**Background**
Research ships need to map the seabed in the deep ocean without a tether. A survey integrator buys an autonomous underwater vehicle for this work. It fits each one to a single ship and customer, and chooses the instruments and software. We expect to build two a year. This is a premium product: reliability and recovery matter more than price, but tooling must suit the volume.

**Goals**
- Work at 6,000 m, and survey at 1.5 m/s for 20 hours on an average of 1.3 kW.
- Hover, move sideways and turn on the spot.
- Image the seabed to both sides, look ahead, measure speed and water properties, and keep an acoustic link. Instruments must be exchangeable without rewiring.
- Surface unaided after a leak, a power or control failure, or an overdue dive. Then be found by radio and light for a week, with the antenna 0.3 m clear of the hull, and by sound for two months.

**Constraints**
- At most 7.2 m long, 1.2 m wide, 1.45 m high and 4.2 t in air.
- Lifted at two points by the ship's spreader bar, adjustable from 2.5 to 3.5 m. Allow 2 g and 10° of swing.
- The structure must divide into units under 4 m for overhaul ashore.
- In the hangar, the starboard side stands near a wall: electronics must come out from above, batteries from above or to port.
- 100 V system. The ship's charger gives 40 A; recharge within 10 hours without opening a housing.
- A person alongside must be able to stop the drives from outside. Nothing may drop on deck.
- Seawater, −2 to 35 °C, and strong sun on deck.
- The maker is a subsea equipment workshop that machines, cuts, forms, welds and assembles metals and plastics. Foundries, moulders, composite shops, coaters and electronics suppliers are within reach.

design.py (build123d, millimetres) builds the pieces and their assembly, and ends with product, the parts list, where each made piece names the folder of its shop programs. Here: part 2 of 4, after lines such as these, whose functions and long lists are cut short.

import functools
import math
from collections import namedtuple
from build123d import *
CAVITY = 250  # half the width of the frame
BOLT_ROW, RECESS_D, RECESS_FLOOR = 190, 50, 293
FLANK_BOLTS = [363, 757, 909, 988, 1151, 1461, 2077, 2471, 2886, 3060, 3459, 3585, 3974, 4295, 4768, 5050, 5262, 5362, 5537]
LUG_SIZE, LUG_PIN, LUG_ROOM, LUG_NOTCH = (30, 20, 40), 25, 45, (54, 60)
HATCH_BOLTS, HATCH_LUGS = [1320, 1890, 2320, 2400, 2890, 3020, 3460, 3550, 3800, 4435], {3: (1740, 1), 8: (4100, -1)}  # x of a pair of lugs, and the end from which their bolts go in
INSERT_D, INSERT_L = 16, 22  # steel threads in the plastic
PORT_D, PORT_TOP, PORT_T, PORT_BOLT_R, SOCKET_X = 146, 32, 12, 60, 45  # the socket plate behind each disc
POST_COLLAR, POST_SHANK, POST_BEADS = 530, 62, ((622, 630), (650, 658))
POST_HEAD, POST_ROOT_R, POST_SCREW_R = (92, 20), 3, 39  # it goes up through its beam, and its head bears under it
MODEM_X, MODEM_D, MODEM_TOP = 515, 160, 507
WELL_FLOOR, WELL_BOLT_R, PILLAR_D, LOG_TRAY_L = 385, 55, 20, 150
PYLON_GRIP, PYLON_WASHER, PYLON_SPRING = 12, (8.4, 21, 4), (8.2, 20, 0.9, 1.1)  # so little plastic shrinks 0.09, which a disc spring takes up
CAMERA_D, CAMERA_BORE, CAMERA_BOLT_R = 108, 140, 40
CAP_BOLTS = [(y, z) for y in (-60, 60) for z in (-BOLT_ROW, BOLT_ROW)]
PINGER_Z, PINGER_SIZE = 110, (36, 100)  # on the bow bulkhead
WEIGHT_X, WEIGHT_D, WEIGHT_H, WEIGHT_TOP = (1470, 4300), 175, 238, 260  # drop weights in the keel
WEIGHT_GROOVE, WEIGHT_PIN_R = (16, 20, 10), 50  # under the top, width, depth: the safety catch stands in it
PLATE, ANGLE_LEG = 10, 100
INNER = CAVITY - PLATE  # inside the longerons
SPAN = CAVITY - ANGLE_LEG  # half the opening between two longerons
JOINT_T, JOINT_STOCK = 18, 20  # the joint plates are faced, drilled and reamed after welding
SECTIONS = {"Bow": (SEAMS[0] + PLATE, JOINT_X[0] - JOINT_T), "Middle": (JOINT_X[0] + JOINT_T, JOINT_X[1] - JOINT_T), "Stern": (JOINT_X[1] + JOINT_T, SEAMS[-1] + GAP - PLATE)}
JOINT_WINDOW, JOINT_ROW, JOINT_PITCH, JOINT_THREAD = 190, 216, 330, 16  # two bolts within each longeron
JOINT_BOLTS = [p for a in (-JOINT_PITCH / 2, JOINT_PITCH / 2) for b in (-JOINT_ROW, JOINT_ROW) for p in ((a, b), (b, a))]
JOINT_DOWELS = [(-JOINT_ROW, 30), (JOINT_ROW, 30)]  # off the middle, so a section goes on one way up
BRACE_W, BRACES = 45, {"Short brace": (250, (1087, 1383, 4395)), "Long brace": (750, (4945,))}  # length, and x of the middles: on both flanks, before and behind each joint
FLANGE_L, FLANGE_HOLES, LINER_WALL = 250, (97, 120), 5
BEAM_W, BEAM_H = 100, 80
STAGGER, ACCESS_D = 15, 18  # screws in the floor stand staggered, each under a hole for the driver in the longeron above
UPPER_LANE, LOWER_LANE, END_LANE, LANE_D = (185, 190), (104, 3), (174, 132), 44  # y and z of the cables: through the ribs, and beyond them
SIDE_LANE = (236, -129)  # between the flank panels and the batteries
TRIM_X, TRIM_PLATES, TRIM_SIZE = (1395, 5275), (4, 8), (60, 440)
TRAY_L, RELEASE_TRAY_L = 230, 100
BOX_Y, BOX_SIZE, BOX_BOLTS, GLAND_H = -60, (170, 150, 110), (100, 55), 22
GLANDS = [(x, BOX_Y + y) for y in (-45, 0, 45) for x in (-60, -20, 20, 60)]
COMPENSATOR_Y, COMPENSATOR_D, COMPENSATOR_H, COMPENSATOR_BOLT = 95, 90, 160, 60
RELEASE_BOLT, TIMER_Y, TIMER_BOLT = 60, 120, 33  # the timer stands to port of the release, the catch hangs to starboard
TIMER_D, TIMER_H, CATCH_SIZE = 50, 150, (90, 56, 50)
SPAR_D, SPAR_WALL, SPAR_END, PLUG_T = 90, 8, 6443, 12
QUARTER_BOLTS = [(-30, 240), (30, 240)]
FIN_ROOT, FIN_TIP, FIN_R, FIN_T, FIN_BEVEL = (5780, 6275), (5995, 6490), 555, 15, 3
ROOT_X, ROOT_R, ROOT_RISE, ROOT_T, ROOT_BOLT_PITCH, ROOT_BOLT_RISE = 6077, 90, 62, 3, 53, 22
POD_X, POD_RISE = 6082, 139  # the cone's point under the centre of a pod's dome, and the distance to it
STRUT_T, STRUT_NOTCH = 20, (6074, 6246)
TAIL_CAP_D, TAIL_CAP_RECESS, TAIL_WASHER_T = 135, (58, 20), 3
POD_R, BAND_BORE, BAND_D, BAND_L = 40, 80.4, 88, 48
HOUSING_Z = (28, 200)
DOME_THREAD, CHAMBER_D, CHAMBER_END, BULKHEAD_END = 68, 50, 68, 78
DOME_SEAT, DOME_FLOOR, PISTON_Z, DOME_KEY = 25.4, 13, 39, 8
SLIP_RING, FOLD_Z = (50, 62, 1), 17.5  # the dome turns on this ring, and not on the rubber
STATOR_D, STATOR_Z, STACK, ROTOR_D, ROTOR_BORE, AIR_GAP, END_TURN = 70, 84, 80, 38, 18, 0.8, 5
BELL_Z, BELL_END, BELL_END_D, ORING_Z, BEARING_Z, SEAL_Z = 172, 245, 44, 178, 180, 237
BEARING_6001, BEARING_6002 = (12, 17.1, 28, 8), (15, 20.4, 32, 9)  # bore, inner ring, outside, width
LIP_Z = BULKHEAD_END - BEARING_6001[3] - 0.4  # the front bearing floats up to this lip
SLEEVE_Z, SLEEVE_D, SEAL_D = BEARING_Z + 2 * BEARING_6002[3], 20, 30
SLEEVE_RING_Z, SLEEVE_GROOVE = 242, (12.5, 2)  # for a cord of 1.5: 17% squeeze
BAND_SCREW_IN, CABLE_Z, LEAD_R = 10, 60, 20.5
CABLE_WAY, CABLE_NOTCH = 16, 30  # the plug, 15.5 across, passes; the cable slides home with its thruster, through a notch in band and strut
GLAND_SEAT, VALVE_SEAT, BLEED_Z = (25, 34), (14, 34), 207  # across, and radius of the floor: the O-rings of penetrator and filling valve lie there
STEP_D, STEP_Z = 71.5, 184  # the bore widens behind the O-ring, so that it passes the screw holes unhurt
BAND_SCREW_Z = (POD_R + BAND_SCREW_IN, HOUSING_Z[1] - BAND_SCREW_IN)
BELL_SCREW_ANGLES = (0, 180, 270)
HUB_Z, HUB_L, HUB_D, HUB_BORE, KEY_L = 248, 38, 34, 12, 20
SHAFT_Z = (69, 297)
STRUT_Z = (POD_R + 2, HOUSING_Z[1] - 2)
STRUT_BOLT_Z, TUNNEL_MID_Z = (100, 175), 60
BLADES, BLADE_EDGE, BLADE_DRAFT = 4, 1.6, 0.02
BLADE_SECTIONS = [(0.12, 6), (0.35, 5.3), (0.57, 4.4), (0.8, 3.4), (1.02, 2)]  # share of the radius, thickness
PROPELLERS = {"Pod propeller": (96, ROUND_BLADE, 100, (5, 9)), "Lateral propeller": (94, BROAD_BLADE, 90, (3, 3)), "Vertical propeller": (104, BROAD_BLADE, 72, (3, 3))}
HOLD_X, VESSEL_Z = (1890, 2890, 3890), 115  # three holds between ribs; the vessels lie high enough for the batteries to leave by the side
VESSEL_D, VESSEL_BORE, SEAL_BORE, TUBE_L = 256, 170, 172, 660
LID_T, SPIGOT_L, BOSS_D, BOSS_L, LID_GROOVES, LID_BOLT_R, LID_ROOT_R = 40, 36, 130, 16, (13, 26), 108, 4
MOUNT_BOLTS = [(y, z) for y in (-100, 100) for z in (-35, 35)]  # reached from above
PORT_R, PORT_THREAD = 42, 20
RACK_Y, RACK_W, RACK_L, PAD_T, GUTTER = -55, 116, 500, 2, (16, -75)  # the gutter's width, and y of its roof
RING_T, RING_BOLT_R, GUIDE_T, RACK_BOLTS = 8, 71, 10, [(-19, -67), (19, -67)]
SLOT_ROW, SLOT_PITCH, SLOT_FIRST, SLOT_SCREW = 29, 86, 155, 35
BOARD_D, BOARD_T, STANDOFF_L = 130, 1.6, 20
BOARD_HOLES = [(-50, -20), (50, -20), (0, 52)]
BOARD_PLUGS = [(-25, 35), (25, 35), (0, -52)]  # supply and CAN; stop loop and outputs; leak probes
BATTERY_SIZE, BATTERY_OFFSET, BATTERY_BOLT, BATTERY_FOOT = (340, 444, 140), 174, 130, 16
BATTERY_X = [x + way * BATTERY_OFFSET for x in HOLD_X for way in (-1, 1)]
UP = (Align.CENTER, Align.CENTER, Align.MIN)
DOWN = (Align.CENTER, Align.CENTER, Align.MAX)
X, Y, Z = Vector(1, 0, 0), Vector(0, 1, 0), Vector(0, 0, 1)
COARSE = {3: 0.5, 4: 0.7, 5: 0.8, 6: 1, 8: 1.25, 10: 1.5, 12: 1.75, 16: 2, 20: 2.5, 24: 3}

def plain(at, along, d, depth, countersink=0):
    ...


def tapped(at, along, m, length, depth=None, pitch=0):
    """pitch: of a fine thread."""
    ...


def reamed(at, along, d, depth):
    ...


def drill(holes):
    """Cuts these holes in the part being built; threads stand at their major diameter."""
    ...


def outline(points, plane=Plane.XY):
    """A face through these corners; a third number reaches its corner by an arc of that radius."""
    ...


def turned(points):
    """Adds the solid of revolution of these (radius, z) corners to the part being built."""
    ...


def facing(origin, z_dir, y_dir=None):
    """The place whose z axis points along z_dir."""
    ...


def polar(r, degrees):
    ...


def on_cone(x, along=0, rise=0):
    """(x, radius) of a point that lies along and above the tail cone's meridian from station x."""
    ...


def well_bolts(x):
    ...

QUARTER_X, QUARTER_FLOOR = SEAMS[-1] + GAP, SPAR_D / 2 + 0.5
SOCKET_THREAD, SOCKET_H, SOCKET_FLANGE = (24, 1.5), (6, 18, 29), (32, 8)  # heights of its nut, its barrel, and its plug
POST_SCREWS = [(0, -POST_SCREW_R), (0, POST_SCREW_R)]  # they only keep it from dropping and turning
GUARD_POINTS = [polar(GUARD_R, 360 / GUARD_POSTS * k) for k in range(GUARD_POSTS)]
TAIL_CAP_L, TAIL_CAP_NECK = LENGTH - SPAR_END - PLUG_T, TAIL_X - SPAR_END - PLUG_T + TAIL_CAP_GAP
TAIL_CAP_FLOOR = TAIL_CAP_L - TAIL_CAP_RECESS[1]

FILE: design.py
TAIL_CAP_PROFILE = [(7, 0), (SPAR_D / 2 - 2, 0), (SPAR_D / 2 - 1, 1), (SPAR_D / 2 - 1, TAIL_CAP_NECK), (TAIL_CAP_D / 2, TAIL_CAP_NECK), (TAIL_CAP_D / 2, TAIL_CAP_L - 2), (TAIL_CAP_D / 2 - 2, TAIL_CAP_L),
                    (TAIL_CAP_RECESS[0] / 2 + 1, TAIL_CAP_L), (TAIL_CAP_RECESS[0] / 2, TAIL_CAP_L - 1), (TAIL_CAP_RECESS[0] / 2, TAIL_CAP_FLOOR), (7, TAIL_CAP_FLOOR)]


def make_tail_cap():
    with BuildPart() as cap:
        turned(TAIL_CAP_PROFILE)
    return cap.part


GROOVE_Z = (WEIGHT_H - WEIGHT_GROOVE[0] - WEIGHT_GROOVE[1], WEIGHT_H - WEIGHT_GROOVE[0])
GROOVE_R = WEIGHT_D / 2 - WEIGHT_GROOVE[2]
WEIGHT_PROFILE = [(0, 0), (WEIGHT_D / 2 - 6, 0), (WEIGHT_D / 2, 6), (WEIGHT_D / 2, GROOVE_Z[0]), (GROOVE_R, GROOVE_Z[0]), (GROOVE_R, GROOVE_Z[1]), (WEIGHT_D / 2, GROOVE_Z[1]),
                  (WEIGHT_D / 2, WEIGHT_H - 6), (WEIGHT_D / 2 - 6, WEIGHT_H), (0, WEIGHT_H)]
WEIGHT_HOLES = [tapped((0, 0, WEIGHT_H), -Z, 16, 30), tapped((0, 0, 0), Z, 16, 30), *[plain((side * WEIGHT_PIN_R, 0, 0), Z, 12, 20) for side in (-1, 1)]]  # a jack's spindle lifts it, a pin spanner turns it


def make_drop_weight():
    with BuildPart() as weight:
        turned(WEIGHT_PROFILE)
        drill(WEIGHT_HOLES)
    return weight.part


# ================================================================ frame: titanium, welded in three sections
def in_section(section, stations):
    return [x for x in stations if SECTIONS[section][0] < x < SECTIONS[section][1]]


def longeron_holes(section, hand):
    """The angle's corner lies on the x axis. Hand "A" runs along the lower port and upper starboard corners, "B" along the others."""
    row = CAVITY - BOLT_ROW
    flank, deck = (Y, Z) if hand == "A" else (Z, Y)  # the ways through the two legs
    holes = [tapped(X * x + deck * row, flank, 10, PLATE + 4, PLATE + 8) for x in in_section(section, FLANK_BOLTS)]
    holes += [tapped(X * x + flank * row, deck, 10, PLATE + 4, PLATE + 8) for x in in_section(section, HATCH_BOLTS)]
    for x in in_section(section, [*TRIM_X, *(x + way * BATTERY_BOLT for x in BATTERY_X for way in (-1, 1))]):
        stagger, floor = -STAGGER if hand == "A" else STAGGER, flank * row + deck * PLATE
        holes += [tapped(X * (x + stagger) + floor, -deck, 10, PLATE + 4, PLATE + 8), plain(X * (x - stagger) + floor, -deck, ACCESS_D, PLATE + 8)]
    return holes


def make_longeron(section, hand):
    x0, x1 = SECTIONS[section]
    with BuildPart() as longeron:
        with BuildSketch(Plane.YZ.offset(x0)):
            Polygon((0, 0), (ANGLE_LEG, 0), (ANGLE_LEG, PLATE), (PLATE, PLATE), (PLATE, ANGLE_LEG), (0, ANGLE_LEG), align=None)
        extrude(amount=x1 - x0)
        drill(longeron_holes(section, hand))
    return longeron.part


LUG_HOLES = [tapped((0, LUG_SIZE[1] / 2, LUG_PIN), -Y, 10, LUG_SIZE[1] + 4, LUG_SIZE[1] + 8)]


def make_lug():
    with BuildPart() as lug:
        Box(*LUG_SIZE, align=UP)
        drill(LUG_HOLES)
    return lug.part


def through_tapped(points, m, thickness=PLATE):
    return [tapped((x, y, thickness), -Z, m, thickness + 2.5 * COARSE[m], thickness + 5 * COARSE[m]) for x, y in points]


LANES = [(side * y, z) for y, z in (UPPER_LANE, LOWER_LANE) for side in (-1, 1)]


def make_rib():
    """Its saddle takes the boss of a vessel's lid."""
    with BuildPart() as rib:
        with BuildSketch() as plate:
            Rectangle(2 * INNER - 0.2, 2 * INNER - 0.2)
            chamfer(plate.vertices(), 15)
            with Locations((0, VESSEL_Z)):
                Circle(BOSS_D / 2 + 0.25, mode=Mode.SUBTRACT)
                Rectangle(BOSS_D + 0.5, INNER, align=(Align.CENTER, Align.MIN), mode=Mode.SUBTRACT)
            with Locations((0, -135)):
                RectangleRounded(380, 130, 30, mode=Mode.SUBTRACT)
            with Locations(*LANES):
                Circle(LANE_D / 2, mode=Mode.SUBTRACT)
            with Locations(*[(side * INNER, SIDE_LANE[1]) for side in (-1, 1)]):
                Circle(LANE_D / 2 - 2, mode=Mode.SUBTRACT)
            with Locations(*[(y, VESSEL_Z + z) for y, z in MOUNT_BOLTS]):
                Circle(7, mode=Mode.SUBTRACT)
        extrude(amount=PLATE)
    return rib.part


def joint_holes(threaded):
    """All are made after welding and facing; the dowels' holes with the sections bolted together. The dowels are tight in the tapped plate and slide into the other."""
    bolts = through_tapped(JOINT_BOLTS, JOINT_THREAD, JOINT_T) if threaded else [plain((y, z, JOINT_T), -Z, JOINT_THREAD + 1.5, JOINT_T + 7) for y, z in JOINT_BOLTS]
    return [reamed((y, z, JOINT_T), -Z, 11.97 if threaded else 12.03, JOINT_T + 6) for y, z in JOINT_DOWELS] + bolts


def make_joint_plate(threaded, thickness=JOINT_T):
    """Its top is the joint's face. On the crane at 2 g a longeron brings it 8 kN and 1 kN m: 18 kN on a bolt, 60 MPa in the plate."""
    with BuildPart() as plate:
        with BuildSketch():
            Rectangle(2 * CAVITY, 2 * CAVITY)
            RectangleRounded(2 * JOINT_WINDOW, 2 * JOINT_WINDOW, 30, mode=Mode.SUBTRACT)
        extrude(amount=thickness)
        if thickness == JOINT_T:
            drill(joint_holes(threaded))
    return plate.part


def make_brace(kind):
    """Two diagonals between an upper and a lower longeron, so that these carry the overhang as chords. They meet at +y."""
    half = BRACES[kind][0] / 2
    foot = BRACE_W * math.hypot(half, 2 * SPAN) / (2 * SPAN)
    crotch = -SPAN + 2 * SPAN * (half - foot) / (half - foot / 2)
    with BuildPart() as brace:
        with BuildSketch() as plan:
            Polygon((-half, -SPAN), (foot - half, -SPAN), (0, crotch), (half - foot, -SPAN), (half, -SPAN), (foot / 2, SPAN), (-foot / 2, SPAN), align=None)
            fillet(plan.vertices().sort_by_distance((0, crotch))[0], PLATE)
        extrude(amount=PLATE)
    return brace.part


CAMERA_BOLTS = [(-CAMERA_BOLT_R, 0), (CAMERA_BOLT_R, 0)]
STERN_BOLTS = [polar(math.hypot(y, z), math.degrees(math.atan2(z, y)) + 45 + 90 * k) for k in range(4) for y, z in QUARTER_BOLTS]


def make_bulkhead(centre, windows, holes=(), slots=(), drilled=()):
    """The slots point at the axis: the nose cap shrinks 1.5 along them."""
    with BuildPart() as bulkhead:
        with BuildSketch():
            Rectangle(2 * CAVITY, 2 * CAVITY)
            Circle(centre / 2, mode=Mode.SUBTRACT)
            for y, z, d in [*holes, *[(*p, 100) for p in windows]]:
                with Locations((y, z)):
                    Circle(d / 2, mode=Mode.SUBTRACT)
            for y, z in slots:
                with Locations((y, z)):
                    SlotCenterToCenter(4, 11, rotation=math.degrees(math.atan2(z, y)), mode=Mode.SUBTRACT)
        extrude(amount=PLATE)
        drill(drilled)
    return bulkhead.part


PINGER_FEET = [(a * TIMER_BOLT, PINGER_Z) for a in (-1, 1)]
BOW_BULKHEAD_HOLES = through_tapped(PINGER_FEET, 8)


def make_bow_bulkhead():
    return make_bulkhead(30, [(y, z) for y in (-160, 160) for z in (-120, 0, 120)], [(*p, 14) for p in CAMERA_BOLTS], CAP_BOLTS, BOW_BULKHEAD_HOLES)


def make_stern_bulkhead():
    return make_bulkhead(SPAR_D - 2 * SPAR_WALL, [polar(165, 90 * k) for k in range(4)], [(*p, 11) for p in STERN_BOLTS])


def make_tunnel_flange(bore):
    """Lies between two longerons and carries one end of a liner."""
    with BuildPart() as flange:
        with BuildSketch():
            Rectangle(FLANGE_L, 2 * SPAN)
            Circle(bore / 2 + LINER_WALL + 0.2, mode=Mode.SUBTRACT)
            with GridLocations(2 * FLANGE_HOLES[0], 2 * FLANGE_HOLES[1], 2, 2):
                Circle(17, mode=Mode.SUBTRACT)
        extrude(amount=PLATE)
    return flange.part


def liner_holes(bore):
    """On the -y side, with z = 0 in the middle: the strut's two bolts and the cable."""
    outer = bore / 2 + LINER_WALL
    return [plain((0, -outer, z - TUNNEL_MID_Z), Y, d, LINER_WALL + 6) for z, d in ((CABLE_Z, CABLE_WAY), *((z, 9) for z in STRUT_BOLT_Z))]


def make_tunnel_liner(bore):
    with BuildPart() as liner:
        with BuildSketch():
            Circle(bore / 2 + LINER_WALL)
            Circle(bore / 2, mode=Mode.SUBTRACT)
        extrude(amount=CAVITY, both=True)
        drill(liner_holes(bore))
    return liner.part


def strut_foot(bore):
    """Distance from the tunnel's axis at which the strut's edges meet the liner."""
    return math.sqrt((bore / 2) ** 2 - (STRUT_T / 2) ** 2)


def tunnel_strut_holes(bore):
    foot = strut_foot(bore)
    return [plain((CABLE_Z, -foot, STRUT_T / 2), Y, CABLE_WAY, foot - BAND_D / 2 + 5)] + [tapped((z, -foot, STRUT_T / 2), Y, 8, 22) for z in STRUT_BOLT_Z]


NOTCH_RUN = 40


def cable_notch(x, y):
    """Cuts a strut in the flat, from the mouth of its cable way at (x, y) out through its front edge."""
    with BuildSketch(Plane.XZ.offset(CABLE_NOTCH - y)) as notch:
        with Locations((x - NOTCH_RUN / 2, STRUT_T / 2)):
            SlotCenterToCenter(NOTCH_RUN, CABLE_WAY)
    extrude(notch.sketch, -2 * CABLE_NOTCH, mode=Mode.SUBTRACT)


def make_tunnel_strut(bore, notched=True):
    """In the flat: x is the thruster's z."""
    with BuildPart() as strut:
        with BuildSketch():
            with Locations((STRUT_Z[0], -strut_foot(bore))):
                Rectangle(STRUT_Z[1] - STRUT_Z[0], strut_foot(bore) - BAND_D / 2, align=Align.MIN)
        extrude(amount=STRUT_T)
        drill(tunnel_strut_holes(bore))
        if notched:
            cable_notch(CABLE_Z, -BAND_D / 2)
    return strut.part


BOX_FEET = [(a * BOX_BOLTS[0], BOX_Y + b * BOX_BOLTS[1]) for a in (-1, 1) for b in (-1, 1)]
COMPENSATOR_FEET = [(a * COMPENSATOR_BOLT, COMPENSATOR_Y) for a in (-1, 1)]
RELEASE_FEET = [(0, a * RELEASE_BOLT) for a in (-1, 1)]
TIMER_FEET, CATCH_FEET = ([(a * TIMER_BOLT, side * TIMER_Y) for a in (-1, 1)] for side in (-1, 1))
TRAY_HOLES = through_tapped(BOX_FEET + COMPENSATOR_FEET, 8)
RELEASE_TRAY_HOLES = through_tapped(RELEASE_FEET + TIMER_FEET, 8) + [plain((x, y, PLATE), -Z, 9, PLATE + 4) for x, y in CATCH_FEET]
BEAM_L = 2 * INNER - 0.2
BEAM_LEAD_IN = POST_ROOT_R + 0.5
BEAM_HOLES = [*[tapped((x, y, -BEAM_H / 2), Z, 6, 14) for x, y in POST_SCREWS], *[plain((0, y, BEAM_H / 2), -Z, 16, 10) for y in (-BOLT_ROW, BOLT_ROW)]]  # and room for the tips of the hatch's bolts
TRIM_BOLTS = [(side * STAGGER, side * BOLT_ROW) for side in (-1, 1)]


def make_tray():
    with BuildPart() as tray:
        with BuildSketch():
            Rectangle(TRAY_L, 2 * SPAN)
            with Locations((0, BOX_Y)):
                RectangleRounded(140, 110, 20, mode=Mode.SUBTRACT)
        extrude(amount=PLATE)
        drill(TRAY_HOLES)
    return tray.part


def make_release_tray():
    with BuildPart() as tray:
        with BuildSketch():
            Rectangle(RELEASE_TRAY_L, 2 * SPAN)
            Circle(22, mode=Mode.SUBTRACT)
        extrude(amount=PLATE)
        drill(RELEASE_TRAY_HOLES)
    return tray.part


def make_log_tray():
    """The Doppler log stands on it, so it keeps its line with the inertial unit."""
    with BuildPart() as tray:
        with BuildSketch():
            Rectangle(LOG_TRAY_L, 2 * SPAN)
            Circle(15, mode=Mode.SUBTRACT)
            with Locations(*well_bolts(0)):
                Circle(5.5, mode=Mode.SUBTRACT)
        extrude(amount=PLATE)
    return tray.part


def make_post_beam():
    """Bears up under both upper longerons. Its bore takes the post's bending with 50 MPa; beside it there are 140 MPa."""
    with BuildPart() as beam:
        Box(BEAM_W, BEAM_L, BEAM_H)
        Hole(POST_SHANK / 2)
        chamfer(beam.edges().filter_by(GeomType.CIRCLE).sort_by(Axis.Z)[0], BEAM_LEAD_IN)
        drill(BEAM_HOLES)
    return beam.part


def make_trim_plate():
    with BuildPart() as plate:
        with BuildSketch():
            RectangleRounded(*TRIM_SIZE, 10)
            with Locations(*TRIM_BOLTS):
                Circle(5.5, mode=Mode.SUBTRACT)
        extrude(amount=PLATE)
    return plate.part


# ================================================================ tail
def on_pod(z, rise=0):
    """(x, radius) of a point of the upper pod: z along its axis, rise outward from it."""
    return on_cone(POD_X, z - POD_R, POD_RISE + rise)


POD_CABLE = on_pod(CABLE_Z, -BAND_D / 2)
POD_CABLE_WINDOW = 205  # the drilled way opens into a slot here
SPAR_HOLES = [plain((POD_CABLE[0], *polar(SPAR_D / 2, 90 * k)), (0, *polar(-1, 90 * k)), CABLE_WAY + 4, SPAR_WALL + 10) for k in range(4)]
POD_STRUT_HOLES = [plain((POD_CABLE[0], POD_CABLE[1] + 3, STRUT_T / 2), -Y, CABLE_WAY, POD_CABLE[1] - POD_CABLE_WINDOW + 12)]
SPAR_PLUG_HOLES = through_tapped([(0, 0)], 12, PLUG_T)


def make_tail_spar():
    with BuildPart() as spar:
        with BuildSketch(Plane.YZ.offset(QUARTER_X)):
            Circle(SPAR_D / 2)
            Circle(SPAR_D / 2 - SPAR_WALL, mode=Mode.SUBTRACT)
        extrude(amount=SPAR_END - QUARTER_X)
        drill(SPAR_HOLES)
    return spar.part


def make_spar_plug():
    with BuildPart() as plug:
        with BuildSketch():
            Circle(SPAR_D / 2 - 1)
        extrude(amount=PLUG_T)
        drill(SPAR_PLUG_HOLES)
    return plug.part


def make_pod_strut(notched=True):
    """In the flat: x is the station, y the radius. Square to the cone where it shows, radial within it."""
    fore, aft = (on_pod(z, -POD_RISE) for z in STRUT_Z)
    with BuildPart() as strut:
        with BuildSketch():
            Polygon((fore[0], SPAR_D / 2), (aft[0], SPAR_D / 2), aft, on_pod(STRUT_Z[1], -BAND_D / 2), on_pod(STRUT_Z[0], -BAND_D / 2), fore, align=None)
            with Locations((POD_CABLE[0], POD_CABLE_WINDOW / 2)):
                SlotOverall(POD_CABLE_WINDOW, STRUT_T, rotation=90, mode=Mode.SUBTRACT)
        extrude(amount=STRUT_T)
        drill(POD_STRUT_HOLES)
        if notched:
            cable_notch(*POD_CABLE)
    return strut.part


FIN_BOLTS = [on_cone(ROOT_X, k * ROOT_BOLT_PITCH, ROOT_BOLT_RISE) for k in (-1, 0, 1)]
ROOT_HOLES = [plain((x, r, ROOT_T), -Z, 9, ROOT_T + 4) for x, r in FIN_BOLTS]
FIN_CORNERS = [on_cone(FIN_ROOT[0], 0, 0.6), on_cone(FIN_ROOT[1], 0, 0.6), (FIN_TIP[1], FIN_R), (FIN_TIP[0], FIN_R)]


def make_root_plate():
    fore, aft = on_cone(ROOT_X, -ROOT_R), on_cone(ROOT_X, ROOT_R)
    foot = math.sqrt((SPAR_D / 2) ** 2 - (FIN_T / 2) ** 2)
    with BuildPart() as plate:
        with BuildSketch():
            with BuildLine():
                Polyline(on_cone(ROOT_X, -ROOT_R, ROOT_RISE), fore, (fore[0], foot), (aft[0], foot), aft, on_cone(ROOT_X, ROOT_R, ROOT_RISE))
                ThreePointArc(on_cone(ROOT_X, ROOT_R, ROOT_RISE), on_cone(ROOT_X, 0, ROOT_RISE + ROOT_R), on_cone(ROOT_X, -ROOT_R, ROOT_RISE))
            make_face()
        extrude(amount=ROOT_T)
        drill(ROOT_HOLES)
    return plate.part


def make_fin():
    with BuildPart() as fin:
        with BuildSketch():
            Polygon(*FIN_CORNERS, align=None)
        extrude(amount=FIN_T)
        chamfer(fin.edges().filter_by(Axis.Z, reverse=True), FIN_BEVEL)
        with Locations(*[(x, r, FIN_T) for x, r in FIN_BOLTS]):
            Hole(4.5)
    return fin.part


# ================================================================ thruster: oil-filled, direct drive
BAND_PROFILE = [(BAND_BORE / 2 + 1, 0), (BAND_D / 2 - 1, 0), (BAND_D / 2, 1), (BAND_D / 2, BAND_L - 1), (BAND_D / 2 - 1, BAND_L), (BAND_BORE / 2 + 1, BAND_L), (BAND_BORE / 2, BAND_L - 1), (BAND_BORE / 2, 1)]
BAND_HOLES = [plain((0, BAND_D / 2, BAND_SCREW_IN), -Y, 5.5, 8, 11.2), plain((BAND_D / 2, 0, CABLE_Z - POD_R), -X, 10, 8)]  # for the screw, and for the oil gun's nozzle


def make_thruster_band():
    """The two bands of a thruster are welded to their strut on one mandrel."""
    with BuildPart() as band:
        turned(BAND_PROFILE)
        with BuildSketch(Plane.XZ):
            SlotCenterToCenter(2 * (CABLE_Z - POD_R), CABLE_WAY, rotation=90)
        extrude(amount=BAND_D, mode=Mode.SUBTRACT)
        drill(BAND_HOLES)
    return band.part


STATOR_BORE = STATOR_D + 0.05  # bonded
HOUSING_PROFILE = [(CHAMBER_D / 2 + 1, HOUSING_Z[0]), (DOME_THREAD / 2 - 1.2, HOUSING_Z[0]), (DOME_THREAD / 2, HOUSING_Z[0] + 1.2), (DOME_THREAD / 2, POD_R - 3), (DOME_THREAD / 2 - 1.2, POD_R - 3), (DOME_THREAD / 2 - 1.2, POD_R),
                   (POD_R, POD_R), (POD_R, HOUSING_Z[1]), (STEP_D / 2 + 0.5, HOUSING_Z[1]), (STEP_D / 2, HOUSING_Z[1] - 0.5), (STEP_D / 2, STEP_Z), (STATOR_BORE / 2, STEP_Z - 2), (STATOR_BORE / 2, STATOR_Z), (STATOR_D / 2 - 1.5, STATOR_Z), (STATOR_D / 2 - 1.5, BULKHEAD_END),
                   (BEARING_6001[2] / 2 + 0.5, BULKHEAD_END), (BEARING_6001[2] / 2, BULKHEAD_END - 0.5), (BEARING_6001[2] / 2, LIP_Z), (12, LIP_Z), (12, CHAMBER_END), (CHAMBER_D / 2, CHAMBER_END), (CHAMBER_D / 2, HOUSING_Z[0] + 1)]


def radial(angle, z, r=POD_R):
    """A point on the thruster's skin, and the way in from it."""
    return (*polar(r, angle), z), (*polar(-1, angle), 0)


HOUSING_HOLES = [
    tapped(*radial(90, BAND_SCREW_Z[0]), 5, 9, 12),  # front band
    plain(*radial(90, BAND_SCREW_Z[1]), 5.5, 9),  # rear band
    *[plain(*radial(angle, BAND_SCREW_Z[1]), 4.5, 8, 9.8) for angle in BELL_SCREW_ANGLES],
    plain((0, -LEAD_R, CHAMBER_END), Z, 7, BULKHEAD_END - CHAMBER_END + 3),  # leads and oil
    tapped(*radial(270, CABLE_Z, GLAND_SEAT[1]), 14, 14, 19, 1.5),  # cable penetrator
    tapped(*radial(0, CABLE_Z, VALVE_SEAT[1]), 8, 12, 16, 1),  # filling valve
]


def make_motor_housing():
    with BuildPart() as housing:
        turned(HOUSING_PROFILE)
        for angle, (d, floor) in ((270, GLAND_SEAT), (0, VALVE_SEAT)):
            with Locations(facing(*radial(angle, CABLE_Z, floor))):
                Cylinder(d / 2, POD_R, align=DOWN, mode=Mode.SUBTRACT)
        drill(HOUSING_HOLES)
    return housing.part


DOME_PROFILE = [(DOME_KEY / 2, POD_R - math.sqrt(POD_R**2 - (DOME_KEY / 2) ** 2)), (POD_R, POD_R, -POD_R), (DOME_THREAD / 2, POD_R), (DOME_THREAD / 2, DOME_SEAT + 3), (DOME_THREAD / 2 + 0.3, DOME_SEAT + 3), (DOME_THREAD / 2 + 0.3, DOME_SEAT),
                (CHAMBER_D / 2, DOME_SEAT), (CHAMBER_D / 2, DOME_FLOOR), (DOME_KEY / 2, DOME_FLOOR)]


def make_nose_dome():
    """Clamps the diaphragm's rim and lets the sea in behind it. The vent is a socket for a key: 25 N m, with anti-seize paste on thread and slip ring."""
    with BuildPart() as dome:
        turned(DOME_PROFILE)
        hexagon(DOME_KEY, 0, DOME_FLOOR, Mode.SUBTRACT)
    return dome.part


# Oil is pumped in at the valve until none but oil leaves the bleed hole, then on with that shut until a pin in the dome's vent finds the piston at its place
SPRING_D, SPRING_WIRE, SPRING_COILS, SPRING_FREE = 26, 1.8, 5, 68  # 55 N as fitted: 0.34 bar on the oil. The piston can go 3 out, and 15 in (24 ml) of which the depth takes 5; 0.21 bar is then left
PISTON_R, PISTON_HEAD, PISTON_SKIRT = 20.5, 4, 23

PISTON_PROFILE = [(0, 0), (SPRING_D / 2 + 1, 0), (SPRING_D / 2 + 1, -PISTON_SKIRT), (PISTON_R - 1, -PISTON_SKIRT), (PISTON_R, 1 - PISTON_SKIRT), (PISTON_R, PISTON_HEAD - 1), (PISTON_R - 1, PISTON_HEAD), (0, PISTON_HEAD)]


def make_compensator_piston():
    """The diaphragm rolls on its skirt."""
    with BuildPart() as piston:
        turned(PISTON_PROFILE)
    return piston.part


def make_compensator_spring():
    with BuildPart() as spring:
        with BuildSketch():
            Circle(SPRING_D / 2)
            Circle(SPRING_D / 2 - SPRING_WIRE, mode=Mode.SUBTRACT)
        extrude(amount=PISTON_Z - DOME_FLOOR)
    return spring.part


ORING_GROOVE = (66, 3.4)  # for a cord of 2.5: 20% squeeze
BORE_CLIP_GROOVE = (33.7, 1.3)  # DIN 472 32 x 1.2
BELL_D = STEP_D - 0.06
BELL_PROFILE = [(BEARING_6002[2] / 2 + 0.6, BELL_Z), (STATOR_D / 2 - 1, BELL_Z), (STATOR_D / 2, BELL_Z + 1), (STATOR_D / 2, ORING_Z - ORING_GROOVE[1] / 2), (ORING_GROOVE[0] / 2, ORING_Z - ORING_GROOVE[1] / 2),
                (ORING_GROOVE[0] / 2, ORING_Z + ORING_GROOVE[1] / 2), (STATOR_D / 2, ORING_Z + ORING_GROOVE[1] / 2), (STATOR_D / 2, STEP_Z), (BELL_D / 2, STEP_Z + 1), (BELL_D / 2, HOUSING_Z[1]), (POD_R, HOUSING_Z[1]), (POD_R, HOUSING_Z[1] + 8), (BELL_END_D / 2, BELL_END, -70),
                (SEAL_D / 2 + 0.5, BELL_END), (SEAL_D / 2, BELL_END - 1), (SEAL_D / 2, SEAL_Z), (13, SEAL_Z), (13, SLEEVE_Z), (BEARING_6002[2] / 2, SLEEVE_Z), (BEARING_6002[2] / 2, BEARING_Z), (BORE_CLIP_GROOVE[0] / 2, BEARING_Z),
                (BORE_CLIP_GROOVE[0] / 2, BEARING_Z - BORE_CLIP_GROOVE[1]), (BEARING_6002[2] / 2, BEARING_Z - BORE_CLIP_GROOVE[1]), (BEARING_6002[2] / 2, BELL_Z + 0.6)]
BELL_HOLES = [tapped(*radial(90, BAND_SCREW_Z[1], BELL_D / 2), 5, 10, 13), *[tapped(*radial(angle, BAND_SCREW_Z[1], BELL_D / 2), 4, 10, 13) for angle in BELL_SCREW_ANGLES],
              tapped(*radial(0, BLEED_Z), 6, 12, 31)]  # the bleed hole; its plug goes in with thread sealant


def make_end_bell():
    with BuildPart() as bell:
        turned(BELL_PROFILE)
        drill(BELL_HOLES)
    return bell.part


HUB_END, KEY_Z, KEY_DEPTH = HUB_Z + HUB_L, HUB_Z + 17, 2.5
SLEEVE_SEAT, RING_GROOVE_Z = BEARING_6002[0] / 2 - 0.02, (SLEEVE_RING_Z - SLEEVE_GROOVE[1] / 2, SLEEVE_RING_Z + SLEEVE_GROOVE[1] / 2)
SHAFT_PROFILE = [(0, SHAFT_Z[0]), (5.4, SHAFT_Z[0]), (6, SHAFT_Z[0] + 0.6), (6, BULKHEAD_END), (8, BULKHEAD_END), (8, STATOR_Z - 1), ((ROTOR_BORE - 0.04) / 2, STATOR_Z), ((ROTOR_BORE - 0.04) / 2, STATOR_Z + STACK), (10, STATOR_Z + STACK),
                 (10, BEARING_Z), (7.5, BEARING_Z), (7.5, SLEEVE_Z - 0.5), (SLEEVE_SEAT, SLEEVE_Z), (SLEEVE_SEAT, RING_GROOVE_Z[0]), (SLEEVE_GROOVE[0] / 2, RING_GROOVE_Z[0]), (SLEEVE_GROOVE[0] / 2, RING_GROOVE_Z[1]),
                 (SLEEVE_SEAT, RING_GROOVE_Z[1]), (SLEEVE_SEAT, HUB_Z - 2), (7.1, HUB_Z - 1), ((HUB_BORE - 0.03) / 2, HUB_Z - 1), ((HUB_BORE - 0.03) / 2, HUB_END - 4.6), (5.4, HUB_END - 4), (3.9, HUB_END - 4), (3.9, HUB_END - 1), (5, HUB_END - 1), (5, SHAFT_Z[1] - 1.1), (3.9, SHAFT_Z[1]), (0, SHAFT_Z[1])]


def make_propeller_shaft():
    with BuildPart() as shaft:
        turned(SHAFT_PROFILE)
        with BuildSketch(Plane.YZ.offset(HUB_BORE / 2 - KEY_DEPTH)):
            with Locations((0, KEY_Z)):
                SlotOverall(KEY_L, 4, rotation=90)  # DIN 6885 A 4 x 4 x 20
        extrude(amount=KEY_DEPTH + 1, mode=Mode.SUBTRACT)
    return shaft.part


SLEEVE_PROFILE = [(BEARING_6002[0] / 2 + 0.5, SLEEVE_Z), (SLEEVE_D / 2 - 0.4, SLEEVE_Z), (SLEEVE_D / 2, SLEEVE_Z + 1.5), (SLEEVE_D / 2, HUB_Z - 1.5), (SLEEVE_D / 2 - 0.4, HUB_Z),
                  (BEARING_6002[0] / 2 + 0.5, HUB_Z), (BEARING_6002[0] / 2, HUB_Z - 1.5), (BEARING_6002[0] / 2, SLEEVE_Z + 1.5)]


def make_seal_sleeve():
    """The seal's track: plunge-ground, and hard-chromed to 65 HRC. The propeller's nut clamps the thrust bearings through it; with it off, the shaft is pressed out forward and their circlip lies open."""
    with BuildPart() as sleeve:
        turned(SLEEVE_PROFILE)
    return sleeve.part


KEYWAY_TO = HUB_BORE / 2 + 1.8
HUB_HOLES = [reamed((0, 0, HUB_L), -Z, HUB_BORE, HUB_L + 6)]


def blade_sections(kind):
    """Radius, half width, rise and crown of each section of the screw surface; the pitch is eased at the root."""
    tip, rows, pitch, _ = PROPELLERS[kind]
    half = max(width for _, width in rows) * tip / 200 + 2
    slopes = [pitch / (2 * math.pi * max(share * tip, 24)) for share, _ in BLADE_SECTIONS]
    return [(share * tip, half, slope * half, thick / 2 * math.hypot(1, slope)) for (share, thick), slope in zip(BLADE_SECTIONS, slopes)]


@functools.cache
def blade(kind):
    """A screw surface of lens section, cut to the blade's outline with draft for the wax die."""
    tip, rows, *_ = PROPELLERS[kind]
    middle = 0.6 * tip
    side = [Vector(share * tip - middle, width * tip / 200) for share, width in rows]
    corners = [*[Vector(p.X, -p.Y) for p in side], Vector(tip - middle, 0), *side[::-1]]
    with BuildPart() as part:
        for r, half, rise, crown in blade_sections(kind):
            with BuildSketch(Plane.YZ.offset(r).shift_origin((r, 0, HUB_L / 2))):
                with BuildLine():
                    Line((-half, -rise - BLADE_EDGE / 2), (-half, -rise + BLADE_EDGE / 2))
                    Bezier((-half, -rise + BLADE_EDGE / 2), (0, 2 * crown - BLADE_EDGE / 2), (half, rise + BLADE_EDGE / 2))
                    Line((half, rise + BLADE_EDGE / 2), (half, rise - BLADE_EDGE / 2))
                    Bezier((half, rise - BLADE_EDGE / 2), (0, BLADE_EDGE / 2 - 2 * crown), (-half, -rise - BLADE_EDGE / 2))
                make_face()
        loft()
        for z, size in ((0, 1 + BLADE_DRAFT), (HUB_L, 1 - BLADE_DRAFT)):
            with BuildSketch(Plane((middle, 0, z))):
                with BuildLine():
                    outline = Spline([p * size for p in corners])
                    Line(outline @ 1, outline @ 0)
                make_face()
        loft(ruled=True, mode=Mode.INTERSECT)
    return part.part


def make_propeller(kind, bored=True):
    with BuildPart() as propeller:
        Cylinder(HUB_D / 2, HUB_L, align=UP, rotation=(0, 0, 45))
        chamfer(propeller.edges().sort_by(Axis.Z)[-1], *PROPELLERS[kind][3], reference=propeller.faces().sort_by(Axis.Z)[-1])
        with PolarLocations(0, BLADES):
            add(blade(kind))
        if bored:
            drill(HUB_HOLES)
            Box(KEYWAY_TO, 4, HUB_L, align=(Align.MIN, Align.CENTER, Align.MIN), mode=Mode.SUBTRACT)
    return propeller.part


# ================================================================ pressure vessels: z runs aft from the tube's front end
# At 61 MPa outside: 188 MPa at the tube's bore, which first yields at 1.46 times that pressure. A lid's flange passes its 1.4 MN to the tube with 100 MPa
SEAL_L = SPIGOT_L + 4
TUBE_PROFILE = [(SEAL_BORE / 2 + LID_ROOT_R, 0), (VESSEL_D / 2 - 1, 0), (VESSEL_D / 2, 1), (VESSEL_D / 2, TUBE_L - 1), (VESSEL_D / 2 - 1, TUBE_L), (SEAL_BORE / 2 + LID_ROOT_R, TUBE_L), (SEAL_BORE / 2, TUBE_L - 2 * LID_ROOT_R), (SEAL_BORE / 2, TUBE_L - SEAL_L),
                (VESSEL_BORE / 2, TUBE_L - SEAL_L - 1), (VESSEL_BORE / 2, SEAL_L + 1), (SEAL_BORE / 2, SEAL_L), (SEAL_BORE / 2, 2 * LID_ROOT_R)]
LID_BOLTS = [polar(LID_BOLT_R, 45 + 90 * k) for k in range(4)]
TUBE_HOLES = [tapped((x, y, z), way, 6, 12) for x, y in LID_BOLTS for z, way in ((0, Z), (TUBE_L, -Z))]
LID_GROOVE, LID_CORD = (SEAL_BORE - 8, 6.6), 5  # NBR 90, 20% squeeze
SPIGOT_R = SEAL_BORE / 2 - 0.04
LID_PROFILE = [(0, -LID_T - BOSS_L), (BOSS_D / 2 - 2, -LID_T - BOSS_L), (BOSS_D / 2, -LID_T - BOSS_L + 2), (BOSS_D / 2, -LID_T), (VESSEL_D / 2 - 0.5, -LID_T), (VESSEL_D / 2, 0.5 - LID_T), (VESSEL_D / 2, 0), (SPIGOT_R + LID_ROOT_R, 0), (SPIGOT_R, LID_ROOT_R, LID_ROOT_R),
               *[p for z in LID_GROOVES for a, b in [(z - LID_GROOVE[1] / 2, z + LID_GROOVE[1] / 2)] for p in ((SPIGOT_R, a), (LID_GROOVE[0] / 2, a), (LID_GROOVE[0] / 2, b), (SPIGOT_R, b))],
               (SPIGOT_R, SPIGOT_L - 1.5), (SPIGOT_R - 1.5, SPIGOT_L), (0, SPIGOT_L)]


def make_vessel_tube():
    with BuildPart() as tube:
        turned(TUBE_PROFILE)
        drill(TUBE_HOLES)
    return tube.part


PORTS = [polar(PORT_R, 60 * k) for k in range(6)]
RING_BOLTS = [polar(RING_BOLT_R, angle) for angle in (10, 90, 170)]


def lid_holes(rack):
    through = LID_T + BOSS_L + SPIGOT_L + 7
    holes = [plain((x, y, -LID_T), Z, 6.6, LID_T + 3, 13.5) for x, y in LID_BOLTS]
    holes += [tapped((x, y, -LID_T - BOSS_L), Z, 20, PORT_THREAD + 4, through) for x, y in (PORTS if rack else [(0, 0)])]
    holes.append(tapped((0, VESSEL_D / 2, -LID_T / 2), -Y, 10, 17))  # for a lifting eye
    if rack:
        holes += [tapped((x, y, -LID_T), Z, 12, 18) for x, y in MOUNT_BOLTS] + [tapped((x, y, SPIGOT_L), -Z, 6, 12) for x, y in RING_BOLTS]
    return holes


def make_vessel_lid(rack):
    """The rack lid carries the electronics and six connectors; the blind lid has the vacuum port."""
    with BuildPart() as lid:
        turned(LID_PROFILE)
        drill(lid_holes(rack))
    return lid.part


RACK_R, RACK_Z = VESSEL_BORE / 2 - PAD_T, (SPIGOT_L + RING_T, SPIGOT_L + RING_T + RACK_L)
GUIDE_END = RACK_Z[1] + GUIDE_T
SLOTS = [(side * SLOT_ROW, SLOT_FIRST + k * SLOT_PITCH) for k in range(5) for side in (-1, 1)]  # x and z of the places for modules
RACK_HOLES = [*[tapped((x, RACK_Y, z + way * SLOT_SCREW), -Y, 4, 9) for x, z in SLOTS for way in (-1, 1)], *[tapped((x, y, z), way, 6, 15) for x, y in RACK_BOLTS for z, way in zip(RACK_Z, (Z, -Z))]]


def make_rack():
    """A cold plate: it lies on two gap pads in the bottom of the tube, and gives the sea 15 W/K. Water that leaks in gathers in its gutter."""
    with BuildPart() as rack:
        with BuildSketch(Plane.XY.offset(RACK_Z[0])):
            Circle(RACK_R)
            with Locations((0, RACK_Y)):
                Rectangle(RACK_W, RACK_R, align=(Align.CENTER, Align.MAX), mode=Mode.INTERSECT)
            with Locations((0, GUTTER[1])):
                Rectangle(GUTTER[0], RACK_R, align=(Align.CENTER, Align.MAX), mode=Mode.SUBTRACT)
        extrude(amount=RACK_L)
        drill(RACK_HOLES)
    return rack.part


RING_HOLES = [*[plain((x, y, 0), Z, 6.6, RING_T + 3, 13.5) for x, y in RACK_BOLTS], *[plain((x, y, 0), Z, 6.6, RING_T + 3) for x, y in RING_BOLTS]]


def make_rack_ring():
    """Joins the rack to its lid."""
    with BuildPart() as ring:
        with BuildSketch():
            Circle(RACK_R)
            with Locations((0, 4)):
                Circle(-RACK_Y + 2, mode=Mode.SUBTRACT)
        extrude(amount=RING_T)
        drill(RING_HOLES)
    return ring.part


GUIDE_D, GUIDE_NOTCH = VESSEL_BORE - 0.8, (24, 48)  # the bore closes by 0.35 at depth; width of the cables' notches, and y of their floor
GUIDE_HOLES = [*[plain((x, y, GUIDE_T), -Z, 6.6, GUIDE_T + 3, 13.5) for x, y in RACK_BOLTS], *through_tapped(BOARD_HOLES, 4, GUIDE_T)]


def make_guide_disc():
    """Leads the rack into the tube, keeps its far end down on the pads, and carries the safety board."""
    with BuildPart() as disc:
        with BuildSketch():
            Circle(GUIDE_D / 2)
            with Locations(*[(x, GUIDE_NOTCH[1] + RACK_R / 2) for x, _ in BOARD_PLUGS[:2]]):
                SlotOverall(RACK_R, GUIDE_NOTCH[0], rotation=90, mode=Mode.SUBTRACT)
            with Locations((0, GUTTER[1] + 6 - RACK_R / 2)):
                SlotOverall(RACK_R, GUTTER[0], rotation=90, mode=Mode.SUBTRACT)
        extrude(amount=GUIDE_T)
        drill(GUIDE_HOLES)
    return disc.part


def make_safety_board():
    """Watchdog, leak input, CAN, the contactor's output and the hold lines of both release timers."""
    with BuildPart() as board:
        with BuildSketch():
            Circle(BOARD_D / 2)
            with Locations(*BOARD_HOLES):
                Circle(2.15, mode=Mode.SUBTRACT)
        extrude(amount=BOARD_T)
    return board.part


# ================================================================ standard parts
CAP_HEADS = {4: (7, 3), 5: (8.5, 4), 6: (10, 5), 8: (13, 6), 10: (16, 8), 12: (18, 10), 16: (24, 14)}  # ISO 4762: head, key
HEXAGONS = {8: (13, 5.3, 6.8), 12: (18, 7.5, 10.8)}  # across flats, bolt's head, nut


def hexagon(across, z0, z1, mode=Mode.ADD):
    with BuildSketch(Plane.XY.offset(z0)) as sketch:
        RegularPolygon(across / 2, 6, major_radius=False)
    extrude(sketch.sketch, z1 - z0, mode=mode)


def shank(m, length, top=0):
    return [(0, -length), (0.42 * m, -length), (m / 2, 0.08 * m - length), (m / 2, top)]


def make_cap_screw(m, length):
    head, key = CAP_HEADS[m]
    with BuildPart() as screw:
        turned(shank(m, length) + [(head / 2, 0), (head / 2, 0.9 * m), (head / 2 - 0.1 * m, m), (0, m)])
        hexagon(key, 0.45 * m, m, Mode.SUBTRACT)
    return screw.part


def make_countersunk_screw(m, length):
    with BuildPart() as screw:
        turned(shank(m, length, -0.62 * m) + [(1.12 * m, 0), (0, 0)])
        hexagon({4: 2.5, 5: 3, 6: 4, 10: 6}[m], -0.44 * m, 0, Mode.SUBTRACT)
    return screw.part


def make_button_screw(m, length):
    with BuildPart() as screw:
        turned(shank(m, length) + [(0.875 * m, 0), (0.875 * m, 0.08 * m), (0.42 * m, 0.55 * m, -m), (0, 0.55 * m)])
        hexagon(4, 0.2 * m, m, Mode.SUBTRACT)
    return screw.part


def make_hexagon_bolt(m, length):
    with BuildPart() as bolt:
        turned(shank(m, length) + [(0, 0)])
        hexagon(HEXAGONS[m][0], 0, HEXAGONS[m][1])
    return bolt.part


def make_lock_nut(m):
    across, _, height = HEXAGONS[m]
    with BuildPart() as nut:
        hexagon(across, 0, height)
        Cylinder(0.45 * across, height + 0.3 * m, align=UP)
        Cylinder(m / 2, 2 * height, align=UP, mode=Mode.SUBTRACT)
    return nut.part


def make_dome_nut():
    with BuildPart() as nut:
        hexagon(17, 0, 6.5)
        turned([(0, 6.5), (8, 6.5), (8, 10.1), (0, 18.1, -8)])
        Cylinder(5, 13, align=UP, mode=Mode.SUBTRACT)
    return nut.part


def make_thin_nut(m, across, height):
    with BuildPart() as nut:
        hexagon(across, 0, height)
        Cylinder(m / 2, height, align=UP, mode=Mode.SUBTRACT)
    return nut.part


def make_set_screw(m, length):
    with BuildPart() as screw:
        turned(shank(m, length) + [(0, 0)])
        hexagon(3, -3.9, 0, Mode.SUBTRACT)
    return screw.part


def make_dowel(d, length):
    with BuildPart() as dowel:
        Cylinder(d / 2, length, align=UP)
        chamfer(dowel.edges().filter_by(GeomType.CIRCLE), d / 10)
    return dowel.part


def make_ring(bore, outside, width):
    with BuildPart() as ring:
        turned([(bore / 2, 0), (outside / 2, 0), (outside / 2, width), (bore / 2, width)])
    return ring.part


def make_insert():
    with BuildPart() as insert:
        turned([(5, -INSERT_L), (INSERT_D / 2 - 1.2, -INSERT_L), (INSERT_D / 2, 1.2 - INSERT_L), (INSERT_D / 2, 0), (5, 0)])
    return insert.part


def make_disc_spring():
    """As fitted; free it is 1.45 high."""
    bore, outside, thick, high = PYLON_SPRING
    with BuildPart() as spring:
        turned([(outside / 2, 0), (outside / 2, thick), (bore / 2, high), (bore / 2, high - thick)])
    return spring.part


def make_inner_ring(bearing):
    return make_ring(bearing[0], bearing[1], bearing[3])


def make_outer_ring(bearing):
    """With its balls and cage."""
    _, inner, outside, width = bearing
    race = outside / 2 - 2.6
    with BuildPart() as ring:
        turned([(race, 0), (outside / 2, 0), (outside / 2, width), (race, width), (race, width - 0.3), (inner / 2 + 0.05, width - 0.3), (inner / 2 + 0.05, 0.3), (race, 0.3)])
    return ring.part


def make_o_ring(bore, cord):
    with BuildPart() as ring:
        Torus((bore + cord) / 2, cord / 2)
    return ring.part


def make_bore_circlip():
    outer = BORE_CLIP_GROOVE[0] / 2
    with BuildPart() as clip:
        with BuildSketch():
            Circle(outer + 1)
            with Locations((0, -0.64)):
                Circle(outer - 2.56, mode=Mode.SUBTRACT)
            with Locations((0, -outer)):
                Rectangle(17, 11)  # lugs
            Circle(outer, mode=Mode.INTERSECT)
            Rectangle(6.6, 2 * outer, align=(Align.CENTER, Align.MAX), mode=Mode.SUBTRACT)
            with Locations((-5.8, -13.3), (5.8, -13.3)):
                Circle(1.25, mode=Mode.SUBTRACT)
        extrude(amount=1.2)
    return clip.part


def make_shaft_seal():
    """20 x 30 x 7; the open side, toward the oil, is +z."""
    lip, rim = SLEEVE_D / 2, SEAL_D / 2
    with BuildPart() as seal:
        turned([(rim - 0.4, 0), (rim, 0.7), (rim, 6.3), (rim - 0.4, 7), (rim - 1.3, 7), (rim - 1.5, 2), (lip + 2.1, 2), (lip + 2.1, 5.3), (lip + 2.5, 6.2), (lip + 1.6, 6.6), (lip, 5), (lip + 1.4, 2), (lip + 1.5, 0)])
    return seal.part


def make_key():
    with BuildPart() as key:
        with BuildSketch():
            SlotOverall(KEY_L, 4)
        extrude(amount=4)
    return key.part


def make_standoff():
    with BuildPart() as standoff:
        hexagon(7, 0, STANDOFF_L)
        Cylinder(2, 6, align=DOWN)
        with Locations((0, 0, STANDOFF_L)):
            Cylinder(2, 10, align=DOWN, mode=Mode.SUBTRACT)
    return standoff.part


# ================================================================ bought units
def make_stator():
    bore = ROTOR_D / 2 + AIR_GAP
    with BuildPart() as stator:
        turned([(bore, 0), (STATOR_D / 2, 0), (STATOR_D / 2, STACK), (bore, STACK)])
        with Locations((0, 0, STACK / 2)):
            with PolarLocations(bore, 12):
                Box(3, 1.6, STACK, mode=Mode.SUBTRACT)  # slot mouths
        for z, way in ((0, -1), (STACK, 1)):  # end windings
            turned([(bore + 2, z), (STATOR_D / 2 - 2.5, z), (STATOR_D / 2 - 2.5, z + way * (END_TURN - 1.5)), (STATOR_D / 2 - 4, z + way * END_TURN), (bore + 3.5, z + way * END_TURN), (bore + 2, z + way * (END_TURN - 1.5))])
    return stator.part


def make_rotor():
    return make_ring(ROTOR_BORE, ROTOR_D, STACK)


def make_diaphragm():
    rim, floor, fold, skirt, wall = HOUSING_Z[0], PISTON_Z + PISTON_HEAD, FOLD_Z, PISTON_R + 0.1, CHAMBER_D / 2 - 0.1
    middle, bend = (wall + skirt) / 2, (wall - skirt) / 2
    with BuildPart() as diaphragm:
        turned([(0, floor), (skirt, floor), (skirt, fold), (middle, fold - bend, -bend), (wall, fold, -bend), (wall, rim - 2), (SLIP_RING[1] / 2, rim - 2), (SLIP_RING[1] / 2, rim), (wall - 1, rim),
                (wall - 1, fold), (middle, fold - bend + 1, bend - 1), (skirt + 1, fold, bend - 1), (skirt + 1, floor + 1), (0, floor + 1)])
    return diaphragm.part


GLAND_HEAD, GLAND_STEM = 4.8, GLAND_SEAT[1] - CHAMBER_D / 2


def make_penetrator():
    """An O-ring lies in the underside of its head."""
    with BuildPart() as penetrator:
        turned(shank(14, GLAND_STEM) + [(10, 0), (10, 1), (0, 1)])
        hexagon(17, 1, GLAND_HEAD)
    return penetrator.part


def make_filling_valve():
    """A sprung ball shuts it when the nozzle is drawn out."""
    with BuildPart() as valve:
        turned(shank(8, GLAND_STEM) + [(6.5, 0), (6.5, 4.5), (0, 4.5)])
        hexagon(5, 1, 4.5, Mode.SUBTRACT)
    return valve.part


def make_cable_bush():
    seat = CABLE_WAY / 2
    with BuildPart() as bush:
        turned([(4.6, -LINER_WALL), (seat - 0.4, -LINER_WALL), (seat, 1 - LINER_WALL), (seat, 0), (seat + 3, 0), (seat + 3, 1.5), (seat + 2, 2.5), (5.4, 2.5), (4.6, 1.5)])
    return bush.part


def make_grommet():
    bore, seat, flange = LANE_D / 2 - 4, LANE_D / 2, LANE_D / 2 + 2
    with BuildPart() as grommet:
        turned([(bore, -2.5), (flange, -2.5), (flange, 0), (seat, 0), (seat, PLATE + 1.5), (seat - 1, PLATE + 2.5), (bore, PLATE + 2.5)])
    return grommet.part


CONNECTOR_H = 62


def make_bulkhead_connector():
    """With the cable's moulded plug and locking sleeve on it."""
    with BuildPart() as connector:
        turned(shank(20, PORT_THREAD) + [(13, 0), (13, 14), (16, 14), (16, 40), (12, 42), (9, CONNECTOR_H), (0, CONNECTOR_H)])
        hexagon(28, 0, 10)
    return connector.part


def make_service_socket():
    """Its flange lies behind the plate, and a nut in front holds it."""
    r, flange = SOCKET_THREAD[0] / 2, SOCKET_FLANGE[0] / 2
    with BuildPart() as socket:
        turned([(0, -PORT_T - SOCKET_FLANGE[1]), (flange, -PORT_T - SOCKET_FLANGE[1]), (flange, -PORT_T), (r, -PORT_T), (r, SOCKET_H[1]), (0, SOCKET_H[1])])
    return socket.part


def make_socket_plug():
    """With its locking sleeve."""
    with BuildPart() as plug:
        turned([(0, SOCKET_H[1]), (SOCKET_THREAD[0] / 2, SOCKET_H[1]), (SOCKET_THREAD[0] / 2, SOCKET_H[0] + 1), (15, SOCKET_H[0] + 1), (15, SOCKET_H[2] - 2), (13, SOCKET_H[2]), (0, SOCKET_H[2])])
    return plug.part


def make_gap_pad():
    with BuildPart() as pad:
        with BuildSketch():
            Circle(VESSEL_BORE / 2)
            Circle(RACK_R, mode=Mode.SUBTRACT)
            with Locations((GUTTER[0] / 2 + 2, 0)):
                Rectangle((RACK_W - GUTTER[0]) / 2 - 4, VESSEL_BORE, align=(Align.MIN, Align.MAX), mode=Mode.INTERSECT)
        extrude(amount=RACK_L / 2 - 10, both=True)
    return pad.part


LEAK_PROBE = (12, 9, 24)  # its electrodes end 1 above the bottom of the bore


def make_leak_probe():
    with BuildPart() as probe:
        Box(*LEAK_PROBE, align=(Align.CENTER, Align.MAX, Align.CENTER))
    return probe.part


def make_vent_plug():
    with BuildPart() as plug:
        turned(shank(20, PORT_THREAD) + [(14, 0), (14, 6), (0, 6)])
        hexagon(10, -2, 6, Mode.SUBTRACT)
    return plug.part


BATTERY_FEET = [(a * BATTERY_BOLT + b * STAGGER, b * BOLT_ROW) for a in (-1, 1) for b in (-1, 1)]
BATTERY_SOCKET = (0, -LOWER_LANE[0], BATTERY_SIZE[2])
BATTERY_EYES = (-100, 100)  # from a pack's middle: M10 for lifting eyes


def make_battery():
    """A hoist lifts it by two eyes onto rails; outside, two people carry it by the grips in its ends."""
    length, width, height = BATTERY_SIZE
    with BuildPart() as battery:
        with BuildSketch():
            RectangleRounded(length, width, 10)
        extrude(amount=height)
        with BuildSketch(Plane.XY.offset(BATTERY_FOOT)):
            with Locations(*[(x, y + math.copysign(15, y)) for x, y in BATTERY_FEET]):
                RectangleRounded(30, 60, 12)
        extrude(amount=height, mode=Mode.SUBTRACT)
        with Locations(*[(0, side * width / 2, height - 27) for side in (-1, 1)]):
            Box(180, 60, 30, mode=Mode.SUBTRACT)  # grips
        with Locations(BATTERY_SOCKET):
            Cylinder(22, 20, align=DOWN, mode=Mode.SUBTRACT)
            Cylinder(14, 20, align=DOWN)  # its socket is sunk flush
        drill([*[plain((x, y, 0), Z, 11, BATTERY_FOOT) for x, y in BATTERY_FEET], *[tapped((x, 0, height), -Z, 10, 15) for x in BATTERY_EYES]])
    return battery.part


FOOT_T = 8


def make_junction_box():
    with BuildPart() as box:
        with BuildSketch():
            with Locations((0, BOX_Y)):
                RectangleRounded(2 * BOX_BOLTS[0] + 22, BOX_SIZE[1], 10)
        extrude(amount=FOOT_T)
        with BuildSketch():
            with Locations((0, BOX_Y)):
                RectangleRounded(*BOX_SIZE[:2], 14)
        extrude(amount=BOX_SIZE[2])
        with Locations(*[(x, y, BOX_SIZE[2]) for x, y in GLANDS]):
            Cone(13, 9, GLAND_H, align=UP)
        drill([plain((x, y, 0), Z, 9, FOOT_T) for x, y in BOX_FEET])
    return box.part


def make_oil_compensator():
    with BuildPart() as compensator:
        with BuildSketch():
            SlotOverall(2 * COMPENSATOR_BOLT + 26, 40)
        extrude(amount=FOOT_T)
        turned([(0, 0), (COMPENSATOR_D / 2, 0), (COMPENSATOR_D / 2, COMPENSATOR_H - 30), (20, COMPENSATOR_H - 8), (6, COMPENSATOR_H - 8), (6, COMPENSATOR_H), (0, COMPENSATOR_H)])
        drill([plain((x, 0, 0), Z, 9, FOOT_T) for x, _ in COMPENSATOR_FEET])
    return compensator.part


RELEASE_H, RELEASE_DROP = 120, WEIGHT_TOP - INNER


def make_ballast_release():
    """Its timer burns the wire that holds a lever; the lever lets go of the link, which is screwed into the weight."""
    with BuildPart() as release:
        with BuildSketch():
            SlotOverall(2 * RELEASE_BOLT + 26, 76, rotation=90)
        extrude(amount=FOOT_T)
        turned([(0, -RELEASE_DROP - 24), (8, -RELEASE_DROP - 24), (8, -RELEASE_DROP), (14, -RELEASE_DROP), (14, 0), (36, 0), (36, RELEASE_H - 20), (10, RELEASE_H - 16), (10, RELEASE_H), (0, RELEASE_H)])
        drill([plain((x, y, 0), Z, 9, FOOT_T) for x, y in RELEASE_FEET])
    return release.part


def make_release_timer():
    """A small pressure case with its own cell, clock and depth switch."""
    with BuildPart() as timer:
        with BuildSketch():
            SlotOverall(2 * TIMER_BOLT + 22, TIMER_D + 2)
        extrude(amount=FOOT_T)
        Cylinder(TIMER_D / 2, TIMER_H - 20, align=UP)
        with Locations(*[(0, y, TIMER_H) for y in (-12, 12)]):
            Cylinder(8, 20, align=DOWN)  # sockets: hold line, burn wire
        drill([plain((x, 0, 0), Z, 9, FOOT_T) for x, _ in TIMER_FEET])
    return timer.part


CATCH_THREADS = [tapped((x, 0, 0), -Z, 8, 14) for x, _ in CATCH_FEET]
CATCH_Z = CAVITY - WEIGHT_TOP - WEIGHT_GROOVE[0] - WEIGHT_GROOVE[1] / 2


def make_safety_catch():
    """A spring keeps its plunger in the weight's groove until the sea's pressure, 5 m down, draws it back. The ramp lets a new weight push past."""
    root, tip = -CATCH_SIZE[1] / 2, GROOVE_R + 2 - TIMER_Y
    with BuildPart() as catch:
        Box(*CATCH_SIZE, align=DOWN)
        extrude(outline([(root, CATCH_Z + 8), (tip, CATCH_Z + 8), (tip, CATCH_Z + 5), (root - 2, CATCH_Z - 8), (root, CATCH_Z - 8)], Plane.YZ), 8, both=True)
        drill(CATCH_THREADS)
    return catch.part


MODULE_SIZES = {"small": (54, 82, 36), "wide": (112, 82, 60), "tall": (112, 82, 76), "large": (112, 168, 60)}  # across, along, high
MODULE_FOOT, MODULE_SOCKETS = 4, (20, 0, -20)


def module_screws(size):
    across, along, _ = MODULE_SIZES[size]
    return [(side * SLOT_ROW * (across > 2 * SLOT_ROW), side * (SLOT_SCREW + SLOT_PITCH / 2 * (along > SLOT_PITCH))) for side in (-1, 1)]


def make_module(size):
    """A cased electronic unit, cooled through its base, with its keyed sockets on top and two wells for screws."""
    across, along, high = MODULE_SIZES[size]
    with BuildPart() as module:
        with BuildSketch():
            RectangleRounded(across, along, 4)
        extrude(amount=high)
        with Locations(*[(0, y, high) for y in MODULE_SOCKETS]):
            Box(36, 12, 8, align=UP)
        drill([h for x, y in module_screws(size) for h in (plain((x, y, 0), Z, 4.5, high), plain((x, y, MODULE_FOOT), Z, 9, high))])
    return module.part


def well_threads():
    return [tapped((x, y, 0), Z, 10, 26) for x, y in well_bolts(0)]


MODEM_THREADS = well_threads() + [tapped((x, y, MODEM_TOP - WELL_FLOOR), -Z, 6, 12) for x, y in GUARD_POINTS]


def make_modem():
    with BuildPart() as modem:
        turned([(0, 0), (MODEM_D / 2, 0), (MODEM_D / 2, MODEM_TOP - WELL_FLOOR - 1), (MODEM_D / 2 - 1, MODEM_TOP - WELL_FLOOR), (0, MODEM_TOP - WELL_FLOOR)])
        drill(MODEM_THREADS)
    return modem.part
